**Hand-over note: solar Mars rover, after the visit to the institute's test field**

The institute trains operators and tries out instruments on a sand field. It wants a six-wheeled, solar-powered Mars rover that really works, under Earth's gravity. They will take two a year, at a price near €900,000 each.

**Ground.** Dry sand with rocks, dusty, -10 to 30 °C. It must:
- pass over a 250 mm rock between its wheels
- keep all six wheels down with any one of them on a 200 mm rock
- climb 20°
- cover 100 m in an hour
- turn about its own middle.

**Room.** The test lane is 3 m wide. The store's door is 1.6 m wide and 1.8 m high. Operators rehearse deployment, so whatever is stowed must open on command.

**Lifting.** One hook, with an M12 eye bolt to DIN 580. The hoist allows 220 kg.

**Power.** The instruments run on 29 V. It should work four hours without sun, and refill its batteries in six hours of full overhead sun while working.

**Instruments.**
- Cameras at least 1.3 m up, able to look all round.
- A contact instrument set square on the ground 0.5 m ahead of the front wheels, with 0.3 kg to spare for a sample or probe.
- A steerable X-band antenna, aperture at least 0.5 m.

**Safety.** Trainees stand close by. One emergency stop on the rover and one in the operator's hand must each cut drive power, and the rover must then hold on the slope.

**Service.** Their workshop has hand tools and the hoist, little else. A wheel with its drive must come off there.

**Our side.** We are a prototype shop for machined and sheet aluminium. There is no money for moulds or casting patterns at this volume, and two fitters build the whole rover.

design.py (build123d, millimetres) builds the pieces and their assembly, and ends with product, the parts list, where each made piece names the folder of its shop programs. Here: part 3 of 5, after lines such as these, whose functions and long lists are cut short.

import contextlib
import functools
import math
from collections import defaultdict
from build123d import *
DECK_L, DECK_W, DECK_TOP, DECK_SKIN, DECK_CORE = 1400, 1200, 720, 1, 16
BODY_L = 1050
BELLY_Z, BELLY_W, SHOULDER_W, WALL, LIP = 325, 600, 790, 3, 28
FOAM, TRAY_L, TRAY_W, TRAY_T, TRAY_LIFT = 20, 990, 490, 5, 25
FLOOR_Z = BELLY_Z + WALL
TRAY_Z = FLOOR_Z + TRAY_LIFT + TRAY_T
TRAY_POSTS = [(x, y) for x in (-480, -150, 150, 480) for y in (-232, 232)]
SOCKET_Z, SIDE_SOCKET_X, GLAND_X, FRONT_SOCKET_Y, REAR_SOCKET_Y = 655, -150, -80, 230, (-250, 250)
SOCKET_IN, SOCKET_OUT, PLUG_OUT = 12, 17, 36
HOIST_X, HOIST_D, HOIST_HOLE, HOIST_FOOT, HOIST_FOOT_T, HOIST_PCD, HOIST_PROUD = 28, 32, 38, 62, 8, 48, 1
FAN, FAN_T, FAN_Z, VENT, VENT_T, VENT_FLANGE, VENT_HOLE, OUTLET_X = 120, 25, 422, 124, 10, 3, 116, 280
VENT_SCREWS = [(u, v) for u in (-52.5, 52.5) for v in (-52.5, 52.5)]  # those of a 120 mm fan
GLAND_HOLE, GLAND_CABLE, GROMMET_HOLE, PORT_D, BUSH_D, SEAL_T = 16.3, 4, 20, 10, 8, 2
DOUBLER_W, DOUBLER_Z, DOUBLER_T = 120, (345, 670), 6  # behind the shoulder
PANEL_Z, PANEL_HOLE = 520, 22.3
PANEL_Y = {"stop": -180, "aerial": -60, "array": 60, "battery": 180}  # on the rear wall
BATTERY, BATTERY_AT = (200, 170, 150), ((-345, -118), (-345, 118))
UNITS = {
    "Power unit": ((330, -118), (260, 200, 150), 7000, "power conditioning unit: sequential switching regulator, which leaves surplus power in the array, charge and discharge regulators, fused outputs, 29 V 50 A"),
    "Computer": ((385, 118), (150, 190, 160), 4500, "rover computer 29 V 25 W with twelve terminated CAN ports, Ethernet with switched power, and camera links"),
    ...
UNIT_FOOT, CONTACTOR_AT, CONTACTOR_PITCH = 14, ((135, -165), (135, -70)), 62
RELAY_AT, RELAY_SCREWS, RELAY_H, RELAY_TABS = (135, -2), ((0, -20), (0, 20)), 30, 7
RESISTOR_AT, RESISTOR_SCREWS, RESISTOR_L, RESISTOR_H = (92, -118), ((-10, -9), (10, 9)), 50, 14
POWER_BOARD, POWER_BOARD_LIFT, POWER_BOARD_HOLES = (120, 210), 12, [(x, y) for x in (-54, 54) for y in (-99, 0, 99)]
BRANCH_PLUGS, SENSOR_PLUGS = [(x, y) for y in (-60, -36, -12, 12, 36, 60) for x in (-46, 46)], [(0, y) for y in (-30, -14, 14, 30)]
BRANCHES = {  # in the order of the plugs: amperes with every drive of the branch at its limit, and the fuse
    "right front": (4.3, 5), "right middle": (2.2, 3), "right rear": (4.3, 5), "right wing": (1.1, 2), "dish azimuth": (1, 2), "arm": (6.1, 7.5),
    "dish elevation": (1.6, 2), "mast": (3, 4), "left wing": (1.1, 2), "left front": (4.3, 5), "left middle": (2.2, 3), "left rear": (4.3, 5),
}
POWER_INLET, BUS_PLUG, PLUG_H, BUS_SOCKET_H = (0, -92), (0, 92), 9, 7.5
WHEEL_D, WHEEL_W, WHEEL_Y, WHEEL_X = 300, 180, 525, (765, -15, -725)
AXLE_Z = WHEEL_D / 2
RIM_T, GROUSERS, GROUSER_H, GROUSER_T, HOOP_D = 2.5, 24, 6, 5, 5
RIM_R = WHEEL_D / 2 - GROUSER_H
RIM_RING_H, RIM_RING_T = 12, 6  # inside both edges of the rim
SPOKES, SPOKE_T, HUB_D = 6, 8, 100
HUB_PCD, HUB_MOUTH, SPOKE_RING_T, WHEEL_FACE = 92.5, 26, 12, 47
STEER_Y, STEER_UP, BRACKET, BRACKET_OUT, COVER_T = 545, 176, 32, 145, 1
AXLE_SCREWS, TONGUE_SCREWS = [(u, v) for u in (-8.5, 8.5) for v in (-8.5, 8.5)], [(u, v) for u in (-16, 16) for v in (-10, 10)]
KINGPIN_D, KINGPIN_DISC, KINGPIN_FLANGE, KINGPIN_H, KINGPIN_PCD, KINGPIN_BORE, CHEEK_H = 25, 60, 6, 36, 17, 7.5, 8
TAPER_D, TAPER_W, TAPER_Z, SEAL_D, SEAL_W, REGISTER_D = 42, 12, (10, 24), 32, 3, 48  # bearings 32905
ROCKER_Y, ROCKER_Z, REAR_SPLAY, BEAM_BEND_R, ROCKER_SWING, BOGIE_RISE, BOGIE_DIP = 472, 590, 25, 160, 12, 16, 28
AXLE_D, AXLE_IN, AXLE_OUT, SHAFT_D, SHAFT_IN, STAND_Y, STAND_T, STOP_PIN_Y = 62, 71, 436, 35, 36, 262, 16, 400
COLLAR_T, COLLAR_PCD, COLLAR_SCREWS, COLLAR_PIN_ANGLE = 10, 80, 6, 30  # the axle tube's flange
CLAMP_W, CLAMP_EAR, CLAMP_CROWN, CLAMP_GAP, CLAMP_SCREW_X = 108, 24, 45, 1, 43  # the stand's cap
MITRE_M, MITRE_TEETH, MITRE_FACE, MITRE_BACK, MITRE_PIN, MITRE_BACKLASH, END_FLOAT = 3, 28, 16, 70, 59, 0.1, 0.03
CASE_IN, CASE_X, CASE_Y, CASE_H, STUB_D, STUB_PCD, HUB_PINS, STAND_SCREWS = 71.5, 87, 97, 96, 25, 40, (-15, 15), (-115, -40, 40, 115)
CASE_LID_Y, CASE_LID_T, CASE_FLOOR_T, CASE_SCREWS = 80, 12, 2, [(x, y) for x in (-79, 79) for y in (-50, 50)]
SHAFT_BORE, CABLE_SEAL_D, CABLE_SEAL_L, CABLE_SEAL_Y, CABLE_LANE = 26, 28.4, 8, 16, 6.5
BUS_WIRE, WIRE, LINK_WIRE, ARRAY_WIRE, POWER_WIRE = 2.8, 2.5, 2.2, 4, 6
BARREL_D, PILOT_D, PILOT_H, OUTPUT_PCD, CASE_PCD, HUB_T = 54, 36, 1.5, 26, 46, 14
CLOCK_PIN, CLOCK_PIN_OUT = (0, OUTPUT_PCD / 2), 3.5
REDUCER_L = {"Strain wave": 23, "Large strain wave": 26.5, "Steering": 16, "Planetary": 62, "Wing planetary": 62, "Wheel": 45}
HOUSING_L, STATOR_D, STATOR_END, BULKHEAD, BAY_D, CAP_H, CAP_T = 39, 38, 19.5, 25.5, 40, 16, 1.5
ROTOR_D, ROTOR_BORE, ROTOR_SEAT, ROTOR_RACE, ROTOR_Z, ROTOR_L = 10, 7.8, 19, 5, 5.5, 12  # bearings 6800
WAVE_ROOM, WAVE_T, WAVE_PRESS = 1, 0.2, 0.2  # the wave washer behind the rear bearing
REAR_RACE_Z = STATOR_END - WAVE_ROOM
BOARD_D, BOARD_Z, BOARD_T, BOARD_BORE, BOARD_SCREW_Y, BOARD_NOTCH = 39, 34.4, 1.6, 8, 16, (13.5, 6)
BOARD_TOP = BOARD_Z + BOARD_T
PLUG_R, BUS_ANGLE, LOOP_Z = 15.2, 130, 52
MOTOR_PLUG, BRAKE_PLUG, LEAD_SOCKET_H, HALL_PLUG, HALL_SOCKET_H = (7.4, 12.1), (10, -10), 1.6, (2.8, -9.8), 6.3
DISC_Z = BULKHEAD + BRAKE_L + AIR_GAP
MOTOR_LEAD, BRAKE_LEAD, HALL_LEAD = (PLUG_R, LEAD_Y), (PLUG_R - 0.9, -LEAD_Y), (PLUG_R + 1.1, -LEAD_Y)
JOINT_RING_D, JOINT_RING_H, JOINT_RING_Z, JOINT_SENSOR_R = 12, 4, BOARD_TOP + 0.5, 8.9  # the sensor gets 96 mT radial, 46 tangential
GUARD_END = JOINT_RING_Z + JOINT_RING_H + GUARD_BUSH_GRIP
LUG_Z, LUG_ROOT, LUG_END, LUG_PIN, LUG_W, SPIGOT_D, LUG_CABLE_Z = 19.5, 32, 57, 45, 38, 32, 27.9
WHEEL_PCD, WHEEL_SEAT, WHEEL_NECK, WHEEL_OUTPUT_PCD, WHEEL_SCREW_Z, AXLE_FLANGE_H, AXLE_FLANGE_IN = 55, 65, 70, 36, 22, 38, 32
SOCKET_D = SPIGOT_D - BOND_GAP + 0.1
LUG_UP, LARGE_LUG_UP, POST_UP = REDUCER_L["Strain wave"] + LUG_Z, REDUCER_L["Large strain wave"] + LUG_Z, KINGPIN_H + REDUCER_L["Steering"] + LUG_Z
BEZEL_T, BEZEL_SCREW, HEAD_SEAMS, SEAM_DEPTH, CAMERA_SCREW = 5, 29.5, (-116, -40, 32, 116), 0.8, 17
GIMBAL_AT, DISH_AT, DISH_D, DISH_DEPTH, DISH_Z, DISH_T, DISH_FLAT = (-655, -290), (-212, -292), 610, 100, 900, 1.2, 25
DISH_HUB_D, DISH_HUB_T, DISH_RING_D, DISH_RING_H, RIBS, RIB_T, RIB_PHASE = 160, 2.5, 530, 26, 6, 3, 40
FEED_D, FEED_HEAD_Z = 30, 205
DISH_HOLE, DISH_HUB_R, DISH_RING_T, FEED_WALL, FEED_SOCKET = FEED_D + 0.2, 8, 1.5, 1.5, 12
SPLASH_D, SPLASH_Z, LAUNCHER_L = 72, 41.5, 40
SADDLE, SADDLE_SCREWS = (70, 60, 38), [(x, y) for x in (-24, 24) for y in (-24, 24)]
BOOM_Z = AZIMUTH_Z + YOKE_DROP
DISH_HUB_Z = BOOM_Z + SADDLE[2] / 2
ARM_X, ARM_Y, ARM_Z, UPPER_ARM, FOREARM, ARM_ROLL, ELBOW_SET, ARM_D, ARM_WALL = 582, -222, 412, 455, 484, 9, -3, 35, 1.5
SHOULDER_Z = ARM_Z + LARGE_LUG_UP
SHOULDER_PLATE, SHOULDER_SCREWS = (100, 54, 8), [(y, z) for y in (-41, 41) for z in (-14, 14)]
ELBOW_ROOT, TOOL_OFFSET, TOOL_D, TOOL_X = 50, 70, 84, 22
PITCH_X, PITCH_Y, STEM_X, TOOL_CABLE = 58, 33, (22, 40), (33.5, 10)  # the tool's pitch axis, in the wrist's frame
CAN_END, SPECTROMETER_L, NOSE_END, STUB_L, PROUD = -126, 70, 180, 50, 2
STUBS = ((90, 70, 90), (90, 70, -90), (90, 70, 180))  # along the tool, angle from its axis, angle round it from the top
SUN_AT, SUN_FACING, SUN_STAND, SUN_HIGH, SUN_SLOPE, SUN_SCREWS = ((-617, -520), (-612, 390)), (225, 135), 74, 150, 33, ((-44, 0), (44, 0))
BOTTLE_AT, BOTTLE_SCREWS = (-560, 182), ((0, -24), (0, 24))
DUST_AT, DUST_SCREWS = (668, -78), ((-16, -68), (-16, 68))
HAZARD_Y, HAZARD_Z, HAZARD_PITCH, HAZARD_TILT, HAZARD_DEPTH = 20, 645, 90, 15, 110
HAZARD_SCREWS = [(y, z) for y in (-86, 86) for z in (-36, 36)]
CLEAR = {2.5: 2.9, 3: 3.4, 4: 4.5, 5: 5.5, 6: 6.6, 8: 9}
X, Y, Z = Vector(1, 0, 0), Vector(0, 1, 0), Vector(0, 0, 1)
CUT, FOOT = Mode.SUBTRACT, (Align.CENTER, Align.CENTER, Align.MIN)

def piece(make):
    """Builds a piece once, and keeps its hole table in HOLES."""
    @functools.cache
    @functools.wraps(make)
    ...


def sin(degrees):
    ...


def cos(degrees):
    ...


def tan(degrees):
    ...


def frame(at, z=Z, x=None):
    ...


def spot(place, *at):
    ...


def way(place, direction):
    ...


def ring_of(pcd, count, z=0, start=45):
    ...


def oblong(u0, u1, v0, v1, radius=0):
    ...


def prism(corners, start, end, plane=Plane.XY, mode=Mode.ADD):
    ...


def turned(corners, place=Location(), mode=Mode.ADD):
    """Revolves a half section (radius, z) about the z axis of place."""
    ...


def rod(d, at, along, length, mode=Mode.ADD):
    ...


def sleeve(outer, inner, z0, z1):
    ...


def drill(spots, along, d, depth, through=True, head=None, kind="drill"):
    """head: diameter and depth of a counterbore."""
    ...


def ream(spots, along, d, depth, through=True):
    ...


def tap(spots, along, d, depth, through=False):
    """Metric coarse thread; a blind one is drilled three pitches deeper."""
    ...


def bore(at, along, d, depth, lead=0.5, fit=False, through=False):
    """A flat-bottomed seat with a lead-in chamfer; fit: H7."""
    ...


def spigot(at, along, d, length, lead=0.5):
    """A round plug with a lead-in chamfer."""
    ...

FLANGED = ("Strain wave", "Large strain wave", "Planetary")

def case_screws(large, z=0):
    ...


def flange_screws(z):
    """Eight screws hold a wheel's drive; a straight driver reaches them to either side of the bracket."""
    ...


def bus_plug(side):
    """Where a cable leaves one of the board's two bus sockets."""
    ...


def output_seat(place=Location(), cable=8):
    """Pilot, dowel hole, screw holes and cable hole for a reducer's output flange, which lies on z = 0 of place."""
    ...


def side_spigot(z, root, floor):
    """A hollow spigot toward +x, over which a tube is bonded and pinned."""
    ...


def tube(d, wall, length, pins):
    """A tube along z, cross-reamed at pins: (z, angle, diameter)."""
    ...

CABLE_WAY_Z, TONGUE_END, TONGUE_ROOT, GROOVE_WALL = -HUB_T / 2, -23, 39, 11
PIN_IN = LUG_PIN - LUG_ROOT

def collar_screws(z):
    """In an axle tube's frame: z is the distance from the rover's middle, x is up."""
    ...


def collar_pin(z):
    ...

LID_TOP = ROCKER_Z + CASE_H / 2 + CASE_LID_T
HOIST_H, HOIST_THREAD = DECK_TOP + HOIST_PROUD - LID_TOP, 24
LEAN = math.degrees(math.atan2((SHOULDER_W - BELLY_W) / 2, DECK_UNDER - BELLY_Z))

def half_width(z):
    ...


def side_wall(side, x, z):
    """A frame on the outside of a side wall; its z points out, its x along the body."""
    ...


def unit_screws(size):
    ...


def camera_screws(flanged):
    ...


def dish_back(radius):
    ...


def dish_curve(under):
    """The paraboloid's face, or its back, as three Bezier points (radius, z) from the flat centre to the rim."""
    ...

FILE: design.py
@piece
def make_reflector():
    face, back = dish_curve(False), dish_curve(True)
    with BuildPart() as p:
        with BuildSketch(Plane.XZ):
            with BuildLine():
                Polyline(face[0], (DISH_HOLE / 2, 0), (DISH_HOLE / 2, -DISH_T), back[0])
                Bezier(*back)
                Line(back[2], face[2])
                Bezier(*face)
            make_face()
        revolve()
    return p.part


DISH_HUB_H = DISH_Z + dish_back(DISH_HUB_D / 2 - DISH_HUB_T) - DISH_HUB_Z - 0.1


@piece
def make_dish_hub():
    """Spun; z = 0 is the inside of its floor."""
    r, t = DISH_HUB_D / 2, DISH_HUB_T
    with BuildPart() as p:
        turned([(DISH_HOLE / 2, -t), (r, -t, DISH_HUB_R + t), (r, DISH_HUB_H - t), (r - t, DISH_HUB_H - t), (r - t, 0, DISH_HUB_R), (DISH_HOLE / 2, 0)])
        drill([(u, v, 0) for u, v in SADDLE_SCREWS], -Z, CLEAR[4], t)
    return p.part


@piece
def make_dish_ring():
    """Rolled and butt-welded."""
    with BuildPart() as p:
        sleeve(DISH_RING_D, DISH_RING_D - 2 * DISH_RING_T, -DISH_RING_H, 0)
    return p.part


@piece
def make_dish_rib():
    root, tip = DISH_HUB_D / 2 + 0.05, DISH_RING_D / 2 - DISH_RING_T - 0.1
    back = lambda r: (r, dish_back(r) - 0.1)
    with BuildPart() as p:
        with BuildSketch():
            with BuildLine():
                for k in (0, 2, 4):
                    ThreePointArc(*(back(root + (tip - root) * (k + n) / 6) for n in range(3)))
                Polyline(back(tip), (tip, dish_back(tip) - DISH_RING_H + 2), (root, -34), back(root))
            make_face()
        extrude(amount=RIB_T)
    return p.part


@piece
def make_feed_stalk():
    """The waveguide. It stands on the saddle, and is held by both the hub's floor and the reflector."""
    with BuildPart() as p:
        sleeve(FEED_D, FEED_D - 2 * FEED_WALL, DISH_HUB_Z - DISH_Z, FEED_HEAD_Z + FEED_SOCKET)
    return p.part


@piece
def make_feed_collar():
    with BuildPart() as p:
        turned([(FEED_D / 2 + 0.05, 0), (22, 0), (22, 5, -1), (FEED_D / 2 + 0.05, 5, -0.3)])
    return p.part


@piece
def make_feed():
    """A dielectric cone in the stalk's mouth carries the splash plate, which turns the beam back into the dish."""
    plug = FEED_D / 2 - FEED_WALL - 0.05
    with BuildPart() as p:
        turned([(0, -10), (plug, -10, -0.5), (plug, FEED_SOCKET), (FEED_D / 2, FEED_SOCKET), (SPLASH_D / 2, SPLASH_Z - 3), (SPLASH_D / 2, SPLASH_Z), (0, SPLASH_Z)])
    return p.part


@piece
def make_feed_head():
    """A radome over the splash plate, open toward the dish."""
    with BuildPart() as p:
        turned([(SPLASH_D / 2 + 0.5, 0, -0.5), (39, 0, 1.5), (39, 44, 3), (14, 44), (14, 56, 2), (9, 56), (9, 66, 2), (0, 66), (0, SPLASH_Z), (SPLASH_D / 2 + 0.5, SPLASH_Z)])
    return p.part


@piece
def make_dish_rest():
    high = BOOM_Z - SADDLE[2] / 2 - 1 - DECK_TOP
    with BuildPart() as p:
        turned([(0, 0), (8, 0, -0.3), (11, high - 14), (19, high - 6), (19, high, -0.5), (0, high)])
        tap([(0, 0, 0)], Z, 5, 14)
    return p.part


# Arm


@piece
def make_shoulder_socket():
    """x is up."""
    length, (wide, high, thick) = LUG_END - LUG_ROOT, SHOULDER_PLATE
    with BuildPart() as p:
        prism(oblong(-high / 2, high / 2, -wide / 2, wide / 2, 4), 0, thick)
        spigot((0, 0, thick), Z, 40, length - thick)
        bore((0, 0, length), -Z, SOCKET_D, length, through=True)
        drill([(z, y, thick) for y, z in SHOULDER_SCREWS], -Z, CLEAR[5], thick)
        ream([(20, 0, length - PIN_IN)], -X, 4, 40)
    return p.part


@piece
def make_upper_arm():
    length = UPPER_ARM - 2 * LUG_ROOT
    with BuildPart() as p:
        tube(ARM_D, ARM_WALL, length, [(PIN_IN, 0, 4), (length - PIN_IN, ARM_ROLL - 90, 4)])
    return p.part


@piece
def make_forearm():
    length = FOREARM - LUG_ROOT - ELBOW_ROOT
    with BuildPart() as p:
        tube(ARM_D, ARM_WALL, length, [(PIN_IN, 0, 4), (length - PIN_IN, 0, 4)])
    return p.part


@piece
def make_elbow_yoke():
    r, half = BARREL_D / 2, LUG_W / 2
    with BuildPart() as p:
        prism([(ELBOW_ROOT, -half), (ELBOW_ROOT, half), (30, half, 9), (12, r, 20), (-r, r, r), (-r, -r, r), (12, -r, 20), (30, -half, 9)], -HUB_T, PILOT_H)
        prism([(-half, PILOT_H), (half, PILOT_H), (half, LARGE_LUG_UP + half, half), (-half, LARGE_LUG_UP + half, half)], ELBOW_ROOT - 17, ELBOW_ROOT, Plane.YZ)
        side_spigot(LARGE_LUG_UP, ELBOW_ROOT, ELBOW_ROOT - 15)
        output_seat()
        prism(oblong(-3.5, ELBOW_ROOT - 6, -3.5, 3.5, 3.4), -HUB_T, -4, mode=CUT)
        drill([(ELBOW_ROOT - 8, 0, -HUB_T)], Z, 8, HUB_T + LARGE_LUG_UP - 8)
    return p.part


PITCH_SEAT = frame((PITCH_X, PITCH_Y, LUG_UP), Y, X)
TOOL_PITCH = frame((0, TOOL_OFFSET - PITCH_Y, PITCH_X - TOOL_X), -Y, Z)  # the same face, in the tool's frame
PITCH_REAR = REDUCER_L["Strain wave"] + HOUSING_L


@piece
def make_tool_bracket():
    """Joins the wrist's output to that of the tool's pitch drive. The stem stands behind the pitch axis, so that the stubs pass it."""
    r, (back, front), face = BARREL_D / 2, STEM_X, PITCH_Y + PILOT_H
    with BuildPart() as p:
        prism([(-r + 4, -r + 4, r - 4), (front, -r + 4, 30), (front, face), (back, face), (-r + 4, 14, 20)], -HUB_T, PILOT_H)
        prism([(back, -HUB_T), (front, -HUB_T), (front, LUG_UP - 23, 9), (PITCH_X + 23, LUG_UP - 23, 23), (PITCH_X + 23, LUG_UP + 23, 23), (PITCH_X - 23, LUG_UP + 23, 22.9), (PITCH_X - 23, LUG_UP - 8, 20), (back, 12, 20)],
              -face, HUB_T - PITCH_Y, Plane.XZ)
        output_seat()
        output_seat(PITCH_SEAT)
        drill([(*TOOL_CABLE, -HUB_T)], Z, 8, HUB_T + PILOT_H)
    return p.part


def stub_place(along, splay, around):
    """In the tool's frame: z runs to the tip, x is up."""
    out = Vector(sin(splay) * cos(around), sin(splay) * sin(around), cos(splay))
    return frame(Z * (along - TOOL_X) + out * 30, out)


@piece
def make_tool_body():
    """A light shell; z = 0 is its rear face. The pitch drive lies across it, the nose holds the microscope, each stub a contact sensor."""
    r, barrel, cap = TOOL_D / 2, BARREL_D / 2, PITCH_REAR + CAP_H
    with BuildPart() as p:
        turned([(0, 0), (r, 0, -3), (r, 62, 6), (34, 78, 6), (30, 104, 6), (16, 120), (15, 152), (9, NOSE_END, -0.5), (0, NOSE_END)])
        for stub in STUBS:
            turned([(0, 0), (14, 0), (14, STUB_L, -1.5), (0, STUB_L)], stub_place(*stub))
            turned([(0, -10), (5, -10), (5, STUB_L - 23), (10.1, STUB_L - 23), (10.1, STUB_L), (0, STUB_L)], stub_place(*stub), CUT)
        turned([(0, 0), (31.65, 0), (31.15, 0.5), (31.15, 9), (r - 3.5, 13), (r - 3.5, 61), (30.5, 77), (26.5, 102), (12.5, 118), (4.5, 126), (4.5, NOSE_END - 42), (6.1, NOSE_END - 42), (6.1, NOSE_END), (0, NOSE_END)], mode=CUT)
        turned([(0, 0), (barrel + 3, 0), (barrel + 3, 16), (0, 16)], TOOL_PITCH)
        turned([(0, PITCH_REAR - 12), (barrel + 3, PITCH_REAR - 12), (barrel + 3, cap + 1, 3), (0, cap + 1)], TOOL_PITCH)
        turned([(0, -10), (r + 4, -10), (r + 4, 2.5), (barrel + 0.3, 2.5), (barrel + 0.3, PITCH_REAR), (18.5, PITCH_REAR), (18.5, cap - CAP_T), (0, cap - CAP_T)], TOOL_PITCH, CUT)
        drill([spot(TOOL_PITCH, at) for at in ring_of(CASE_PCD, 4, cap + 6)], way(TOOL_PITCH, -Z), CLEAR[3], CAP_H + 6, head=(6.4, 9.2))
        prism(oblong(10, barrel + 6, -3, 3, 2.5), PITCH_REAR + 2, PITCH_REAR + 10, Plane(TOOL_PITCH), CUT)
    return p.part


@piece
def make_tool_can():
    """The spectrometer looks out through its end."""
    with BuildPart() as p:
        turned([(28.5, 5.5), (30.95, 5.5, -0.5), (30.95, 0), (34, 0), (34, -4), (21, -22), (21, CAN_END, 3), (15, CAN_END), (15, CAN_END + 3), (18.5, CAN_END + 3), (18.5, -20), (28.5, -4)])
    return p.part


@piece
def make_spectrometer_head():
    """Its contact ring stands out of the can."""
    with BuildPart() as p:
        turned([(0, -3 - PROUD), (14.9, -3 - PROUD, -0.5), (14.9, 0), (18.45, 0), (18.45, SPECTROMETER_L, -0.5), (0, SPECTROMETER_L)])
    return p.part


@piece
def make_sensor(d, length):
    with BuildPart() as p:
        turned([(0, 0), (d / 2, 0, -0.5), (d / 2, length, -0.5), (0, length)])
    return p.part


# Sun sensors, antenna, dust plate, hazard cameras

SUN_SEAT = Pos(0, 0, SUN_HIGH - SUN_STAND / 2 * tan(SUN_SLOPE)) * Rot(0, SUN_SLOPE, 0)


@piece
def make_sun_stand():
    """Its top falls toward +x."""
    h, low = SUN_STAND / 2, SUN_HIGH - SUN_STAND * tan(SUN_SLOPE)
    top = lambda x, drop: SUN_HIGH - (x + h) * tan(SUN_SLOPE) - drop
    with BuildPart() as p:
        prism([(-h, 0), (h, 0), (h, low), (-h, SUN_HIGH)], -h, h, Plane.XZ)
        prism([(-h + 4, 4), (h - 4, 4), (h - 4, top(h - 4, 5)), (-h + 4, top(-h + 4, 5))], -h + 4, h - 4, Plane.XZ, CUT)
        prism([(-h + 11, 24, 6), (h - 11, 24, 6), (h - 11, top(h - 11, 18), 6), (-h + 11, top(-h + 11, 18), 6)], -h, h, Plane.XZ, CUT)
        prism(oblong(-h + 11, h - 11, 24, low - 16, 6), 0, h, Plane.YZ, CUT)
        prism(oblong(-h + 11, h - 11, 24, SUN_HIGH - 24, 6), -h, -h + 4, Plane.YZ, CUT)
        prism(oblong(-h - 14, h + 14, -h - 4, h + 4, 4), 0, 4)
        drill([(u, v, 4) for u, v in SUN_SCREWS], -Z, CLEAR[5], 4)
        rod(10, (0, 0, 0), Z, SUN_HIGH, CUT)
    return p.part


@piece
def make_sun_housing():
    with BuildPart() as p:
        prism(oblong(-39, 39, -34, 34, 3), 0, 36)
        prism(oblong(-30, 30, -38, 38, 3), 0, 30)
        turned([(0, 36), (19, 36), (19, 44, 2), (9, 44), (9, 54, 1.5), (0, 54)])
        prism(oblong(-35, 35, -30, 30, 3), 0, 32, mode=CUT)
        rod(8, (0, 0, 0), Z, 54, CUT)
    return p.part


@piece
def make_sun_sensor():
    """Its wide-angle lens reaches the top of the housing."""
    with BuildPart() as p:
        turned([(0, 0), (15, 0, -0.5), (15, 20), (3.8, 20), (3.8, 42, 1), (0, 42)])
    return p.part


@piece
def make_antenna_stem():
    with BuildPart() as p:
        turned([(5, 0), (31, 0), (31, 8, -1), (17, 8), (17, 96, -0.5), (5, 96)])
        drill([(u, v, 8) for u, v in BOTTLE_SCREWS], -Z, CLEAR[5], 8)
    return p.part


@piece
def make_radome():
    with BuildPart() as p:
        turned([(17.1, 0, -0.5), (35, 0, 3), (35, 80, 5), (10, 116), (10, 164), (14, 164), (14, 182, 2), (0, 182), (0, 179), (7, 179), (7, 115), (32, 79), (32, 17), (14, 17), (14, 14), (17.1, 14)])
    return p.part


@piece
def make_dust_plate():
    """An upright witness plate behind a comb of nine fins; its foot holds the dust sensor."""
    with BuildPart() as p:
        prism(oblong(-30, 30, -78, 78, 4), 0, 6)
        prism(oblong(-6, 10, -78, 78, 2), 6, 108)
        for side in (-1, 1):
            prism(oblong(*sorted((side * 10, side * 70)), 62, 100, 3), 7, 10, Plane.YZ, CUT)
        for k in range(9):
            prism([(10, 6), (30, 6), (30, 24, 5), (16, 46, 5), (10, 46)], 16 * k - 68, 16 * k - 60, Plane.XZ)
        prism(oblong(-24, -6, -20, 20, 2), 6, 40)
        rod(PORT_D, (-16, 0, 0), Z, 40, CUT)
        drill([(u, v, 6) for u, v in DUST_SCREWS], -Z, CLEAR[5], 6)
    return p.part


def hazard_eye(side):
    """The outside of the housing's face, in front of one camera."""
    return frame((HAZARD_DEPTH, side * HAZARD_PITCH / 2, 0), (cos(HAZARD_TILT), 0, -sin(HAZARD_TILT)), Y)

@piece
def make_hazard_housing():
    """x = 0 on the wall."""
    face = lambda z, back=0: (HAZARD_DEPTH + z * tan(HAZARD_TILT) - back / cos(HAZARD_TILT), z)
    with BuildPart() as p:
        prism([(0, -46), face(-46), face(46), (0, 46)], -95, 95, Plane.XZ)
        prism([(0, -43), face(-43, 3), face(43, 3), (0, 43)], -92, 92, Plane.XZ, CUT)
        for y, z in HAZARD_SCREWS:
            prism(oblong(*sorted((y - math.copysign(6, y), math.copysign(93, y))), *sorted((z - math.copysign(6, z), math.copysign(44, z)))), 0, 16, Plane.YZ)
        drill([(0, y, z) for y, z in HAZARD_SCREWS], X, 5, 10, through=False)
        for side in (-1, 1):
            eye = hazard_eye(side)
            prism(oblong(-38, 38, -38, 38, 2), 0, 6, Plane(eye))
            prism(oblong(-32, 32, -32, 32, 2), 0, 6, Plane(eye), CUT)
            turned([(8.5, 0), (14, 0), (14, 26), (18, 32), (18, 42), (15, 42), (8.5, 12)], eye)
            drill([eye.position], way(eye, -Z), 17, 3)
            drill([spot(eye, s * CAMERA_SCREW, s * CAMERA_SCREW, 0) for s in (-1, 1)], way(eye, -Z), CLEAR[3], 3)
    return p.part


# Where each copy stands, what it moves with, and the order of assembly

PLACES, BODIES = defaultdict(list), defaultdict(list, body=[])
JOINS, JOINTS, COUPLES, STOPS, DRIVES, CABLES, TYRES, ORDER = [], [], [], [], [], [], [], [[]]
BUS, BACK, LINK = -1, 0, 1  # the lanes through an actuator: power and CAN, the same on its way back, and the data or radio link
LANE, GUARD_LANES = 1.3, {BUS: (1.72, BUS_ANGLE + 180), LINK: (1.9, BUS_ANGLE - 90)}  # from the middle of a way; radius and angle in a guard tube

# Gear ratio; the current in A at which the axis's driver limits its motor; rated and peak torque in N m. The motor gives
# 0.22 N m for each A, and 0.9 A without a pause; the gearing passes 60 to 70% of that. The peak is what the limit gives,
# and neither figure is over the reducer's own.
GEARING = {"Strain wave": (-100, 0.8, 5.4, 12), "Large strain wave": (-100, 1.4, 14, 22), "Steering": (-100, 2, 14, 31),
           "Planetary": (343, 0.9, 30, 44), "Wing planetary": (343, 0.9, 30, 44), "Wheel": (-300, 2, 36, 80)}


def copy(name, place, body):
    PLACES[name].append(place)
    BODIES[body].append(f"{name}-{len(PLACES[name])}")
    return BODIES[body][-1]


def step(names, come=None, travel=60, path=None, pushed=None):
    """pushed: copies that are slid out of the way meanwhile, and how far."""
    moves = {"path": [tuple(move) for move in path]} if path else {"from": tuple(come), "travel": travel} if come else {}
    ORDER[-1].append({"put": names, **moves, **({"aside": {name: tuple(by) for name, by in pushed.items()}} if pushed else {})})


def put(name, place, body, come=None, travel=60, path=None, **joins):
    """One copy, in a step of its own. joins: press=other, glue=[others] and so on."""
    made = copy(name, place, body)
    step([made], come, travel, path)
    for how, others in joins.items():
        JOINS.extend([made, other, how] for other in (others if isinstance(others, list) else [others]))
    return made


def put_all(name, places, body, come, travel=60, **joins):
    made = [copy(name, place, body) for place in places]
    step(made, come, travel)
    JOINS.extend([one, other, how] for how, other in joins.items() for one in made)
    return made


@contextlib.contextmanager
def aside(name, come, travel=100, path=None, pushed=None):
    """What is put inside this block is built on the bench, and then comes in as one."""
    ORDER.append([])
    yield
    steps = ORDER.pop()
    ORDER[-1].append({"group": name, "steps": steps})
    step(["@" + name], come, travel, path, pushed)


def screws(name, place, spots, into, body, travel=60, then=None):
    """then: a further move, for screws that can't come straight in from outside."""
    out = -way(place, into)
    made = [copy(name, frame(spot(place, at), out), body) for at in spots]
    step(made, out, travel, then and [out * travel, then])


def dowel(d, length, middle, come, body, *grips, travel=None):
    return put(f"Pin {d}x{length}", frame(middle - come * (length / 2), come), body, come, travel or length + 30, press=list(grips))


def clock_pin(flange, body, holder):
    dowel(4, 10, spot(flange, *CLOCK_PIN, 5 - CLOCK_PIN_OUT), way(flange, -Z), body, holder)


def bearing(name, place, inside, outside, come, travel=60):
    """inside, outside: the body, and the copy that the ring is pressed on or in (None if it slides in, or that comes later)."""
    rings = [copy(f"{name} {which} ring", place, body) for which, (body, _) in (("inner", inside), ("outer", outside))]
    step(rings, come, travel)
    JOINS.extend([ring, seat, "press"] for ring, (_, seat) in zip(rings, (inside, outside)) if seat)
    return rings


def hinge(name, on, moves, at, axis, span=None, **more):
    JOINTS.append({"name": name, "type": "hinge", "on": on, "moves": moves, "at": tuple(at), "axis": tuple(axis), **({"range": span} if span else {}), **more})


def cable(points, d=WIRE, finish="#c8792a plastic"):
    """points: (body, corner). Each corner is rounded to three diameters or more."""
    corners, through = [Vector(p) for _, p in points], []
    ways = [(b - a).normalized() for a, b in zip(corners, corners[1:])]
    for k, ((body, _), p) in enumerate(zip(points, corners)):
        u, v = ways[max(k - 1, 0)], ways[min(k, len(ways) - 1)]
        back = max(3.02 * d * tan(u.get_angle(v) / 2), 2) if u.dot(v) < 0.9999 else 0
        for at, along in ((p - u * back, u), (p + v * back, v))[:1 + (back > 0)]:
            if not through or (at - Vector(through[-1][1])).length > 1:
                through.append([body, tuple(at), tuple(along)])
    CABLES.append({"d": d, "finish": finish, "through": through})


def bus(points):
    cable(points, BUS_WIRE)


def on(body, place, *corners):
    return [(body, spot(place, corner)) for corner in corners]


def inside(*corners):
    return [("body", Vector(corner)) for corner in corners]


def chain(runs, tail):
    """runs(lane): the ways from one board to the next. The bus is plugged in at each board; the link goes by them, and on along tail."""
    for run in runs(BUS):
        bus(run)
    cable([point for run in runs(LINK) for point in run] + tail, LINK_WIRE, "grey plastic")


class Actuator:
    """Motor, brake, joint sensor and driver board in a housing, behind a reducer whose output lies at place.
    out: the frame of what the output carries. fixed, turning: the bodies of the housing and of the output."""

    def __init__(self, name, place, out, kind, fixed, turning, housing="Lug housing", cap="Flat cap"):
        self.name, self.place, self.kind, self.fixed, self.turning = name, place, kind, fixed, turning
        self.motor = motor = place * Pos(0, 0, REDUCER_L[kind])
        rotor, back, wheel = name + " rotor", way(place, Z), kind == "Wheel"
        self.housing = put(housing, motor, fixed)
        if housing.lower().endswith("lug housing"):
            put("Lug grommet", motor * frame((BAY_D / 2, 0, LUG_CABLE_Z), X), fixed, way(motor, X), glue=self.housing)
        self.stator = put("Stator", motor * Pos(0, 0, 2.5), fixed, -back, glue=self.housing)
        # The washer holds the rotor against the shield, whatever the tolerances; the rear bearing slides in its seat.
        put("Wave washer", motor * Pos(0, 0, REAR_RACE_Z + ROTOR_RACE - WAVE_PRESS), fixed, -back)
        with aside(rotor, -back):
            shaft = put("Rotor shaft", motor, rotor)
            self.rotor = put("Rotor", motor * Pos(0, 0, ROTOR_Z), rotor, -back, glue=shaft)
            for z, come in ((0, -back), (REAR_RACE_Z, back)):
                bearing("Rotor bearing", motor * Pos(0, 0, z), (rotor, shaft), (fixed, None), come)
        put("Bearing shield", motor, fixed, -back)
        if wheel:
            self.races = [bearing("Hub bearing", motor * Pos(0, 0, z), (fixed, self.housing), (turning, None), -back)[1] for z in (10, 0)]
        self.case, self.output, self.input = copy(f"{kind} reducer case", place, fixed), copy(f"{kind} reducer output", out, turning), copy(f"{kind} reducer input", motor, rotor)
        step([self.case, self.output, self.input], -back)
        JOINS.append([self.input, shaft, "glue"])
        if wheel:
            screws("Screw M4x30", motor, ring_of(WHEEL_PCD, 6, WHEEL_SCREW_Z, 0), -Z, fixed)
        elif kind == "Steering":
            self.kingpin(out * Pos(0, 0, -KINGPIN_H))
        else:
            screws("Screw M3x20", motor, case_screws(kind == "Large strain wave", -13), Z, fixed, 90)
        if kind in FLANGED:
            clock_pin(out, turning, self.output)
        if not wheel:
            guard = put("Long guard tube" if kind.lower().endswith("planetary") else "Guard tube", motor, turning, back, 120, glue=self.output)
        brake = [copy("Brake", motor * Pos(0, 0, BULKHEAD), fixed), copy("Brake disc", motor * Pos(0, 0, DISC_Z), rotor)]
        step(brake, back)
        JOINS.append([brake[1], shaft, "glue"])  # on a feeler gauge as thick as the air gap
        put("Driver board", motor * Pos(0, 0, BOARD_Z), fixed, back)
        screws("Screw M2.5x16", motor, [(0, s * BOARD_SCREW_Y, BOARD_TOP) for s in (-1, 1)], -Z, fixed)
        if not wheel:
            put("Joint ring", motor * Pos(0, 0, JOINT_RING_Z), turning, back, glue=guard)
            put("Guard bush", motor * Pos(0, 0, GUARD_END), turning, back, press=guard)
        top = BOARD_TOP + HALL_SOCKET_H
        cable(on(fixed, motor, (*HALL_LEAD, STATOR_END), (*HALL_LEAD, top + 4.4), (*HALL_PLUG, top + 4.4), (*HALL_PLUG, top)), 1.4, "green plastic")
        top = BOARD_TOP + LEAD_SOCKET_H
        cable(on(fixed, motor, (*MOTOR_LEAD, STATOR_END), (*MOTOR_LEAD, top + 5.6), (*MOTOR_PLUG, top + 5.6), (*MOTOR_PLUG, top)), 1.8, "red plastic")
        cable(on(fixed, motor, (10.6, -3.2, BULKHEAD + 2.5), (*BRAKE_LEAD, BULKHEAD + 2.5), (*BRAKE_LEAD, top + 3.8), (*BRAKE_PLUG, top + 3.8), (*BRAKE_PLUG, top)), 1.2, "blue plastic")
        self.rear = motor * Pos(0, 0, HOUSING_L)
        if cap:
            lid = put(cap, self.rear, fixed, back)
            if cap in ("Port cap", "Gimbal base"):
                put("Housing grommet", self.rear * Pos(*bus_plug(1), CAP_H - 3), fixed, back, glue=lid)
            if cap == "Gimbal base":
                put("Short grommet", self.rear * Pos(0, 0, CAP_H - CAP_T), fixed, back, glue=lid)
            screw, seat = ("Screw M3x10", 4) if cap == "Steering cap" else ("Screw M3x20", CAP_H - 3.2)
            screws(screw, self.rear, ring_of(CASE_PCD, 4, seat), -Z, fixed)

    def kingpin(self, foot):
        """The wheel's loads go through the kingpin's two bearings; the gear set only turns it."""
        down, still = way(foot, -Z), self.place * Pos(0, 0, -KINGPIN_H)
        with aside(self.name + " bearings", down):
            housing = put("Kingpin housing", still, self.fixed)
            for z, come in zip(TAPER_Z, (down, -down)):
                bearing("Kingpin bearing", still * Pos(0, 0, z), (self.turning, None), (self.fixed, housing), come)
            put("Kingpin seal", still * Pos(0, 0, KINGPIN_FLANGE + 0.5), self.fixed, down, press=housing)
        screws("Screw M3x30", still, case_screws(True, KINGPIN_H - 7), Z, self.fixed, 90)
        dowel(4, 10, spot(foot, 0, KINGPIN_PCD / 2, KINGPIN_H), down, self.turning, self.output, travel=80)
        put("Kingpin", foot, self.turning, down)
        screws("Screw M4x35", foot, ring_of(KINGPIN_PCD, 4, 7), Z, self.turning)

    def drives(self, axis, span, speed, carried=False, via=None, stage=1.0, **more):
        """carried: the housing rides on the link that moves. via: the joint of a pinion between output and link."""
        ratio, _, rated, peak = GEARING[self.kind]
        if not via:
            hinge(self.name, *((self.turning, self.fixed) if carried else (self.fixed, self.turning)), self.place.position, axis, span, **more)
        hinge(self.name + " rotor", self.fixed, self.name + " rotor", self.place.position, axis)
        COUPLES.append({"follows": self.name + " rotor", "drive": via or self.name, "ratio": -ratio if carried else ratio, "between": [self.input, self.output], "unit": True})
        DRIVES.append({"joint": self.name, "by": [self.stator, self.rotor], "rated": round(rated * stage, 1), "peak": round(peak * stage, 1), "speed": speed, "brake": True})

    def pinned(self, other, length=36):
        """Bonds and pins the housing's spigot to a tube or socket."""
        JOINS.append([self.housing, other, "glue"])
        dowel(4, length, spot(self.motor, LUG_PIN, 0, LUG_Z), way(self.place, Z), self.fixed, self.housing, other)

    def carries(self, out):
        screws("Screw M4x16", out, ring_of(OUTPUT_PCD, 4, 4.5 - HUB_T), Z, self.turning)

    def to_plug(self, side):
        """Down from the loop under the cap, into the top of the plug in one of the board's two bus sockets."""
        return on(self.fixed, self.motor, (*bus_plug(side), LOOP_Z), (*bus_plug(side), BOARD_TOP + BUS_SOCKET_H))

    def by_lug(self, lane=BUS):
        """In through the spigot, past its pin, and up through the board's notch."""
        y, z, aside_pin = LANE * lane, LUG_CABLE_Z - 1.6 * (lane == BACK), 5 * lane or 8
        run = on(self.fixed, self.motor, (75, aside_pin, LUG_Z + 2), (44, aside_pin, LUG_Z + 5), (31, y, z), (PLUG_R, y, z), (PLUG_R, y, LOOP_Z))
        return run if lane == LINK else run + self.to_plug(lane or 1)

    def in_guard(self, lane, z):
        radius, angle = GUARD_LANES[lane]
        return spot(self.motor, radius * cos(angle), radius * sin(angle), z)

    def by_shaft(self, lane=BUS):
        """From the loop over to the axis, and out through the guard tube."""
        run = [(self.fixed, self.in_guard(lane, LOOP_Z)), (self.turning, self.in_guard(lane, 4 - REDUCER_L[self.kind]))]
        return run if lane == LINK else self.to_plug(1)[::-1] + run

    def straight_through(self, lane):
        """In at the output and out at the rear, held at neither, so that a long length takes the twist."""
        return [(self.turning, self.in_guard(lane, -REDUCER_L[self.kind])), (self.fixed, self.in_guard(lane, GUARD_END))]


PLUG_Z, LOOM_Z = TRAY_Z + POWER_BOARD_LIFT + BOARD_T, 530


def from_board(x, y, height=LOOM_Z, plug=PLUG_H):
    return inside((x, y, PLUG_Z + plug), (x, y, height))


def from_plug(branch, height=LOOM_Z):
    return from_board(*BRANCH_PLUGS[list(BRANCHES).index(branch)], height, BUS_SOCKET_H)


def socket_of(name, row=0, along=0, height=LOOM_Z + 16):
    """Down into one of the sockets on a unit's lid."""
    (x, y), size, *_ = UNITS[name]
    return inside((x + along, y + 26 * row, height), (x + along, y + 26 * row, TRAY_Z + size[2] + 8))


def end_wall(end, y=0, z=0):
    """A frame on the outside of the front or rear wall, z out; y as in wall_holes."""
    return frame((end * BODY_L / 2, end * y, z), X * end, Y * end)


SIDES = {-1: "right", 1: "left"}
SOCKETS = {"front": end_wall(1, FRONT_SOCKET_Y, SOCKET_Z), "rear left": end_wall(-1, REAR_SOCKET_Y[0], SOCKET_Z), "rear right": end_wall(-1, REAR_SOCKET_Y[1], SOCKET_Z),
           **{side: side_wall(s, SIDE_SOCKET_X, SOCKET_Z) for s, side in SIDES.items()}}
PANEL = {name: end_wall(-1, y, PANEL_Z) for name, y in PANEL_Y.items()}
HOME = Location()


def by_socket(name, k, within, d=WIRE, finish="#c8792a plastic"):
    """Lays a cable along within to the back of a wall socket, and gives the start of the one that goes on from its plug."""
    u, v = 4.5 * cos(72 * k), 4.5 * sin(72 * k)
    cable(within + on("body", SOCKETS[name], (u, v, -55), (u, v, -SOCKET_IN)), d, finish)
    return on("body", SOCKETS[name], (u, v, PLUG_OUT), (u, v, PLUG_OUT + 22))


def to_panel(name, u=0, v=0, back=42):
    """Into the back of a switch on the rear wall."""
    return on("body", PANEL[name], (u, v, -back - 26), (u, v, -back))


def build_body():
    tub = put("Tub", HOME, "body")
    walls = {end: put(name, Rot(0, 0, 90 - 90 * end), "body", X * end, weld=tub) for end, name in ((1, "Front wall"), (-1, "Rear wall"))}  # TIG, inside
    for end, name in ((1, "Front insulation"), (-1, "Rear insulation")):
        put(name, frame((end * (BODY_L / 2 - WALL - FOAM), 0, 0), X * end, Y * end), "body", Z, 420, glue=walls[end])
    behind = lambda depth: end_wall(1) * Pos(0, 0, -WALL - depth)
    doubler = put("Shoulder doubler", behind(DOUBLER_T), "body", path=[X * -30, Z * 420], glue=walls[1])
    put("Shoulder insulation", behind(FOAM), "body", path=[X * -30, Z * 420], glue=doubler)
    put("Wall grommet", frame(spot(behind(DOUBLER_T), ARM_Y, SHOULDER_Z), -X), "body", -X, glue=doubler)
    for s in SIDES:
        inward = -way(side_wall(s, 0, ROCKER_Z), Z)
        crossing = Vector(0, s * (half_width(ROCKER_Z) - (WALL + SEAL_T / 2) / cos(LEAN)), ROCKER_Z)
        put("Axle seal", frame(crossing - inward * (SEAL_T / 2), inward, X), "body", inward, glue=tub)
        put("Side insulation", frame(spot(side_wall(s, 0, ROCKER_Z), 0, 0, -WALL - FOAM * (s < 0)), inward * s, X), "body", path=[inward * 60, Z * 420], glue=tub)
    put("Floor insulation", Pos(0, 0, FLOOR_Z), "body", Z, 420, glue=tub)
    for s in SIDES:
        put("Axle stand", frame((0, s * STAND_Y + STAND_T / 2, FLOOR_Z), -Y, X), "body", Z, 420)
    screws("Button screw M6x16", HOME, [(x, s * STAND_Y, BELLY_Z) for x in STAND_SCREWS for s in SIDES], Z, "body")
    put_all("Tray post", [Pos(x, y, FLOOR_Z) for x, y in TRAY_POSTS], "body", Z, 420)
    screws("Button screw M5x12", HOME, [(x, y, BELLY_Z) for x, y in TRAY_POSTS], Z, "body")
    put("Tray", Pos(0, 0, TRAY_Z - TRAY_T), "body", Z, 420)
    screws("Button screw M5x12", HOME, [(x, y, TRAY_Z) for x, y in TRAY_POSTS], -Z, "body", 420)
    # Air comes in at the rear, passes the batteries first, and leaves by both sides, above the power unit and the computer.
    inlet = end_wall(-1, 0, FAN_Z)
    put("Fan", inlet * frame((0, 0, -WALL), -Z, X), "body", path=[X * 40, Z * 420])
    for place, screw, behind_wall in [(inlet, "Screw M4x35", FAN_T)] + [(side_wall(s, OUTLET_X, ROCKER_Z), "Screw M4x10", 0) for s in SIDES]:
        put("Vent", place, "body", way(place, Z))
        screws(screw, place, [(u, v, VENT_FLANGE) for u, v in VENT_SCREWS], -Z, "body")
        put_all("Nut M4", [place * frame((u, v, -WALL - behind_wall), -Z) for u, v in VENT_SCREWS], "body", way(place, -Z))
    fittings = [("Wall socket", place) for place in SOCKETS.values()] + [("Gland", side_wall(s, GLAND_X, SOCKET_Z)) for s in SIDES]
    for name, place in fittings + list(zip(("Stop button", "Aerial", "Isolator", "Isolator"), PANEL.values())):
        put(name, place, "body", way(place, Z))
        put("Gland nut" if name == "Gland" else "Switch nut", place * Pos(0, 0, -WALL - 5), "body", path=[way(place, -Z) * 70, Z * 240])
    for end in (1, -1):
        place = Rot(0, 0, 90 - 90 * end) * Pos(BODY_L / 2, HAZARD_Y * (end > 0), HAZARD_Z)
        put("Wall grommet", place * frame((0, 0, 0), X), "body", X * end, glue=walls[end])
        with aside(f"hazard cameras {end}", X * end):
            housing = put("Hazard housing", place, "body")
            put_all("Insert M4", [place * frame((0, y, z), -X) for y, z in HAZARD_SCREWS], "body", X * -end, press=housing)  # melted in
            for s in SIDES:
                eye = place * hazard_eye(s)
                put("Hazard camera", eye * Pos(0, 0, -3), "body", path=[way(eye, -Z) * 47, X * (-end * 140)])
                screws("Black screw M3x8", eye, camera_screws(False), -Z, "body")
                round_case = inside((-130, 130 + 3 * s, HAZARD_Z)) * (end < 0)
                cable(on("body", eye, (0, 0, -27), (0, 0, -50)) + on("body", place, (25, 3 * s, 0), (-50, 3 * s, 0)) + round_case + socket_of("Computer", 1, 4 * s + 10 * end, HAZARD_Z))
        screws("Screw M4x10", place, [(-WALL, y, z) for y, z in HAZARD_SCREWS], X, "body")


def build_electronics():
    """What stands on the tray is reached from above, once the deck's eight screws are undone."""
    for x, y in BATTERY_AT:
        put("Battery", Pos(x, y, TRAY_Z), "body", Z, 420)
        screws("Screw M5x10", Pos(x, y, TRAY_Z + 4), unit_screws(BATTERY), -Z, "body", 420)
    for name, (at, size, *_) in UNITS.items():
        put(name, Pos(*at, TRAY_Z), "body", Z, 420)
        screws("Screw M5x10", Pos(*at, TRAY_Z + 4), unit_screws(size), -Z, "body", 420)
    for at in CONTACTOR_AT:
        put("Contactor", Pos(*at, TRAY_Z), "body", Z, 420)
        screws("Screw M5x10", Pos(*at, TRAY_Z + 4), [(0, s * CONTACTOR_PITCH / 2) for s in SIDES], -Z, "body", 420)
    relay, resistor = Pos(*RELAY_AT, TRAY_Z), Pos(*RESISTOR_AT, TRAY_Z)
    put("Precharge relay", relay, "body", Z, 420)
    screws("Button screw M4x8", relay * Pos(0, 0, 3), RELAY_SCREWS, -Z, "body", 420)
    put("Precharge resistor", resistor, "body", Z, 420)
    screws("Button screw M3x8", resistor * Pos(0, 0, 2), RESISTOR_SCREWS, -Z, "body", 420)
    put_all("Standoff", [Pos(x, y, TRAY_Z) for x, y in POWER_BOARD_HOLES], "body", Z, 420)
    put("Distribution board", Pos(0, 0, PLUG_Z - BOARD_T), "body", Z, 420)
    screws("Screw M3x6", Pos(0, 0, PLUG_Z), POWER_BOARD_HOLES, -Z, "body", 420)
    red, black, top = (POWER_WIRE, "red plastic"), (POWER_WIRE, "black plastic"), TRAY_Z + BATTERY[2] + 8
    for k, (x, y) in enumerate(BATTERY_AT):
        cable(inside((x - 14, y - 26, top), (x - 14, y - 26, 545 + 8 * k), (-410, -150 - 12 * k, 545 + 8 * k)) + to_panel("battery", -4, 8 * k - 4), *red)
        cable(inside((x + 14, y - 26, top), (x + 14, y - 26, 538), (-230, y - 26, 538), (-130, -140 - 9 * k, 538)) + socket_of("Power unit", -1, 8 * k - 16, 538), *black)
    cable(to_panel("battery", 4)[::-1] + inside((-400, -190, 545)) + socket_of("Power unit", -1, 2, 545), *red)
    cable(to_panel("array", 5)[::-1] + inside((-400, -100, 548), (-130, -170, 548)) + socket_of("Power unit", -1, 14, 548), POWER_WIRE, "#c8792a plastic")
    studs = [(x, y + 12 * s, TRAY_Z + 68) for x, y in CONTACTOR_AT for s in SIDES]
    cable(socket_of("Power unit", 0, 0, 540)[::-1] + inside((*studs[0][:2], 540), studs[0]), *red)
    cable(inside(studs[1], (*studs[1][:2], 470), (*studs[2][:2], 470), studs[2]), *red)
    cable(inside(studs[3], (*studs[3][:2], 490)) + from_board(POWER_INLET[0] + 4, POWER_INLET[1], 490)[::-1], *red)
    ends = [on("body", resistor, *((0, s * (RESISTOR_L / 2 + out), z) for out, z in ((0, RESISTOR_H / 2), (9, RESISTOR_H / 2), (9, 90)))) for s in SIDES]
    tabs = [on("body", relay, (0, s * RELAY_TABS, RELAY_H + 6), (0, s * RELAY_TABS, 90)) for s in SIDES]
    for start, end in ((inside(studs[1], (*studs[1][:2], TRAY_Z + 90)), ends[0]), (ends[1], tabs[1]), (tabs[0], inside(studs[3], (*studs[3][:2], TRAY_Z + 90)))):
        cable(start + end[::-1], WIRE, "red plastic")
    cable(socket_of("Power unit", 1, -12, 536)[::-1] + inside((170, -100, 536), (100, -100, 505)) + from_board(POWER_INLET[0] - 4, POWER_INLET[1], 505)[::-1], *black)
    cable(to_panel("stop")[::-1] + inside((-400, 170, 526), (-230, 60, 526)) + socket_of("Stop receiver", 1, -12, 526), 4, "yellow plastic")
    cable(to_panel("aerial", back=SOCKET_IN)[::-1] + socket_of("Stop receiver", 1, 12, PANEL_Z), LINK_WIRE, "black plastic")
    for k, (x, y) in enumerate(CONTACTOR_AT):
        cable(socket_of("Stop receiver", -1, 12 * k, 440)[::-1] + inside((-70, -26 + 4 * k, 440), (75, -26 + 4 * k, 440), (85, y, 400), (x - 22, y, 400)), WIRE, "yellow plastic")
        cable(socket_of("Stop receiver", -1, 12 * k - 6, 446)[::-1] + inside((-70, -24 + 4 * k, 446), (70, -24 + 4 * k, 446), (78, y, 390), (x - 22, y, 390)), WIRE, "white plastic")
    cable(socket_of("Stop receiver", -1, 18, 434)[::-1] + inside((-70, -16, 434), (80, -16, 434)) + on("body", relay, (-40, 0, 16), (-14, 0, 16)), WIRE, "yellow plastic")
    cable(on("body", end_wall(-1, 0, FAN_Z), (0, 0, -WALL - FAN_T), (0, 0, -290)) + inside((-215, -10, 495)) + socket_of("Heater", 1, 0, 495), WIRE, "grey plastic")
    cable(from_board(*BUS_PLUG, 500) + inside((70, 20, 500), (130, 10, 500), (200, 10, 545)) + socket_of("Computer", -1, -14, 545), POWER_WIRE, "grey plastic")
    units = ["Power unit", "Computer", "Spectrometer", "Transponder", "Inertial unit", "Radio", "Stop receiver", "Radar", "Heater"]
    for a, b in zip(units, units[1:]):
        cable(socket_of(a, 0, 14, LOOM_Z + 10)[::-1] + socket_of(b, 0, -14, LOOM_Z + 10), 4, "grey plastic")


def build_axle():
    """Both rocker shafts, and the four mitre gears that hold the body at their mean angle."""
    apex, pinions, shafts, pins, tubes, gears, halves = Vector(0, 0, ROCKER_Z), {}, {}, {}, {}, {}, {}
    along = {s: frame(apex, Y * s, Z) for s in SIDES}
    slid_out = lambda by: {name: Y * (s * by) for s, names in halves.items() for name in names}
    # Each half axle is laid in its stand, and slid out through the wall. The case is lowered between them, and they are slid back into it.
    for s, side in SIDES.items():
        rocker = side + " rocker"
        with aside(rocker + " axle", None, path=[Y * (-s * 165), Z * 200], pushed=slid_out(110)):
            tubes[s] = put("Axle tube", along[s], "body")
            shafts[s] = put("Rocker shaft", along[s], rocker, Y * s, 480)
            rings = [ring for z, come in ((AXLE_IN, -s), (AXLE_OUT - 10, s)) for ring in bearing("Rocker bearing", along[s] * Pos(0, 0, z), (rocker, shafts[s]), ("body", tubes[s]), Y * come, 90)]
            shim = put("Gear shim", along[s] * Pos(0, 0, MITRE_BACK), rocker, Y * -s)  # picked to set the backlash; takes the outward thrust
            sensor = [copy("Rocker sensor", along[s] * Pos(0, 0, AXLE_OUT), "body"), copy("Rocker sensor ring", along[s] * Pos(0, 0, AXLE_OUT), rocker)]
            step(sensor, Y * s, 90)
            JOINS.extend([[sensor[0], tubes[s], "glue"], [sensor[1], shafts[s], "glue"]])
        halves[s] = [tubes[s], shafts[s], *rings, shim, *sensor]
    with aside("differential", Z, 200, pushed=slid_out(70)):
        case = put("Differential case", Pos(apex), "body")
        with aside("mitre gears", Z, 120):
            gears[-1] = put("Side gear", along[-1], "right rocker")
            for end, name in ((1, "front pinion"), (-1, "rear pinion")):
                pinions[end] = put("Differential pinion", frame(apex, X * end, Y) * Rot(0, 0, 180 / MITRE_TEETH), name, X * end)
                put("Pinion bush", frame(apex + X * (end * MITRE_BACK), X * -end), name, X * end, press=pinions[end])
            gears[1] = put("Side gear", along[1], "left rocker", Y)
        for end in (1, -1):
            stub = frame(apex + X * (end * CASE_X), X * -end, Y)
            put("Pinion stub", stub, "body", X * end, 80)
            screws("Screw M5x12", stub, ring_of(STUB_PCD, 4, -6), Z, "body")
        floor_at = Pos(apex - Z * (CASE_H / 2 + CASE_FLOOR_T))
        floor = put("Differential floor", floor_at, "body", -Z)
        screws("Button screw M4x8", floor_at, CASE_SCREWS, Z, "body")
        put_all("Cable seal", [floor_at * Pos(0, s * CABLE_SEAL_Y, (CASE_FLOOR_T - CABLE_SEAL_L) / 2) for s in SIDES], "body", -Z, press=floor)
    for s in SIDES:  # the axle still turns in the open stands, which brings each screw up to the driver
        dowel(6, 18, spot(along[s], collar_pin(CASE_Y)), Y * s, "body", tubes[s], case)
        for t in SIDES:
            screws("Screw M8x25", along[s], [at for at in collar_screws(CASE_Y + COLLAR_T) if spot(along[s], at).X * t > 0], -Z, "body", 40, X * (t * 220) + Z * 170)
    for s, side in SIDES.items():
        cap_at = frame(apex + Y * (s * STAND_Y + STAND_T / 2), -Y, X)
        cap = put("Axle cap", cap_at, "body", Z, 120, clamp=tubes[s])
        screws("Screw M8x40", cap_at, [(t * CLAMP_SCREW_X, CLAMP_GAP / 2 + CLAMP_EAR, STAND_T / 2) for t in SIDES], -Y, "body", 120)
        dowel(8, 20, spot(along[s], CLAMP_CROWN - 10, 0, STAND_Y), Z, "body", cap, tubes[s], travel=120)
        pins[s] = dowel(10, 70, spot(along[s], 0, 0, STOP_PIN_Y), X, side + " rocker", shafts[s])
        dowel(8, 50, spot(along[s], 0, 0, MITRE_PIN), Z, side + " rocker", gears[s], shafts[s])
        hinge(side + " rocker", "body", side + " rocker", apex, Y, [-ROCKER_SWING, ROCKER_SWING], holds_by="load")  # the ground sets it
        cable(on("body", along[s], (AXLE_D / 2 - 1, 0, AXLE_OUT + 3), (42, 0, AXLE_OUT + 3)) + inside((-60, s * 440, 638)) + on("body", side_wall(s, GLAND_X, SOCKET_Z), (0, 0, 40), (0, 0, -55))
              + inside((GLAND_X, s * 150, 600), (GLAND_X, s * 110, 500)) + from_board(*SENSOR_PLUGS[3 * (s > 0)], 500)[::-1], GLAND_CABLE)
    lid_at = Pos(apex + Z * (CASE_H / 2))
    put("Differential lid", lid_at, "body", Z, 120)
    screws("Screw M6x25", lid_at * Pos(0, 0, CASE_LID_T), CASE_SCREWS, -Z, "body", 120)
    post_at = Pos(HOIST_X, 0, LID_TOP)
    post = put("Hoist post", post_at, "body", Z, 120)
    screws("Screw M6x20", post_at, ring_of(HOIST_PCD, 4, HOIST_FOOT_T), -Z, "body", 120)
    put("Hoist plug", post_at * Pos(0, 0, HOIST_H - 12), "body", Z, press=post)
    STOPS.extend({"joint": "right rocker", "at": at, "between": [pins[-1], tubes[-1]]} for at in (-ROCKER_SWING, ROCKER_SWING))
    for end, name in ((1, "front pinion"), (-1, "rear pinion")):
        hinge(name, "body", name, apex, X)
        COUPLES.append({"follows": name, "drive": "right rocker", "ratio": end, "between": [pinions[end], gears[-1]]})
    COUPLES.append({"follows": "left rocker", "drive": "front pinion", "ratio": -1, "between": [gears[1], pinions[1]]})
    return shafts


def build_wheel(name, x, s, body, phase):
    """The bracket under a kingpin or middle post, then the wheel with its drive. Gives the cable's way to the drive."""
    bracket, out, wheel = frame((x, s * STEER_Y, AXLE_Z + STEER_UP), Z, Y * s), Y * s, name + " wheel"
    place = frame((x, s * (WHEEL_Y - WHEEL_FACE), AXLE_Z), out, X)
    motor = place * Pos(0, 0, REDUCER_L["Wheel"])
    flange = motor * Pos(0, 0, HOUSING_L)
    with aside(name + " bracket", -Z):
        leg = put("Wheel bracket", bracket, body)
        put("Bracket grommet", bracket * frame((8, 0, CABLE_WAY_Z), X), body, -out, 80, glue=leg)
        put("Blanking plug", bracket * frame((TONGUE_END, 0, CABLE_WAY_Z), X), body, -out, press=leg)
        put("Bracket cover", bracket * frame((0, -BRACKET / 2, 0), -Y, X), body, way(bracket, -Y), glue=leg)
        put("Axle flange", flange, body, -out)
        put("Axle grommet", flange * Pos(0, 0, AXLE_FLANGE_IN), body, -out, 60, glue=leg)
        screws("Screw M5x16", flange, [(u, v, AXLE_FLANGE_IN) for u, v in AXLE_SCREWS], Z, body)
    screws("Countersunk screw M5x20", bracket, [(u, v, -HUB_T) for u, v in TONGUE_SCREWS], Z, body)
    turn = Rot(0, 0, -s * phase)
    with aside(wheel, -out, 260):
        drive = Actuator(wheel, place, place * turn, "Wheel", body, wheel, "Wheel housing", None)
        put("Wheel hub", motor * turn, wheel, -out, 100, press=drive.races)
        screws("Screw M5x12", place * turn, ring_of(WHEEL_OUTPUT_PCD, 6, -6, 0), Z, wheel)
        mouth, middle = motor * turn * Pos(0, 0, HUB_MOUTH), place * turn * Pos(0, 0, WHEEL_FACE)
        with aside(wheel + " drum", out, 200):  # TIG welded in a jig
            ring = put("Spoke ring", mouth, wheel)
            spokes = put_all("Spoke", [middle * Rot(0, 0, 360 * k / SPOKES) * frame((0, SPOKE_T / 2, 0), -Y, X) for k in range(SPOKES)], wheel, out, weld=ring)
            rim = put("Rim", middle, wheel, -out, 200, weld=spokes)
            for t in SIDES:
                put("Rim hoop", middle * Pos(0, 0, t * (WHEEL_W - HOOP_D) / 2), wheel, out * t, weld=rim)
                put("Rim ring", middle * Pos(0, 0, t * (WHEEL_W - RIM_RING_T) / 2 - RIM_RING_T / 2), wheel, out * t, weld=rim)
            tread = []
            for k in range(GROUSERS):
                at = middle * Rot(0, 0, 360 * k / GROUSERS)
                tread.append(put("Grouser", at * frame((RIM_R, -GROUSER_T / 2, 0), Y, Z), wheel, way(at, X), 20, weld=rim))
            put("Lip seal", mouth * Pos(0, 0, -4), wheel, -out, 140, press=ring)
        screws("Screw M4x20", mouth, ring_of(HUB_PCD, SPOKES, SPOKE_RING_T, 30), -Z, wheel)
    screws("Screw M4x16", flange, flange_screws(10), -Z, body, 90)
    drive.drives(Y, None, 14)
    TYRES.append([wheel, rim, *tread])
    upright, level = BRACKET_OUT - BRACKET / 2, BRACKET / 2 - HUB_T
    groove = on(body, bracket, (0, 0, CABLE_WAY_Z), (52, 0, CABLE_WAY_Z), (70, 0, level), (upright - 14, 0, level), (upright, 0, level - 14), (upright, 0, -STEER_UP))
    # One spare turn in the axle flange, so that the drive can be drawn off and unplugged.
    coil, around = motor * Rot(0, 0, BUS_ANGLE + 59), [(u, v, LOOP_Z + 2) for u, v in ((12, -7), (12, 15), (-12, 15), (-12, -13))]
    return groove + on(body, coil, (0, 0, LOOP_Z + 15), *around) + on(body, motor, (*bus_plug(1), LOOP_Z + 2)) + drive.to_plug(1)[1:]
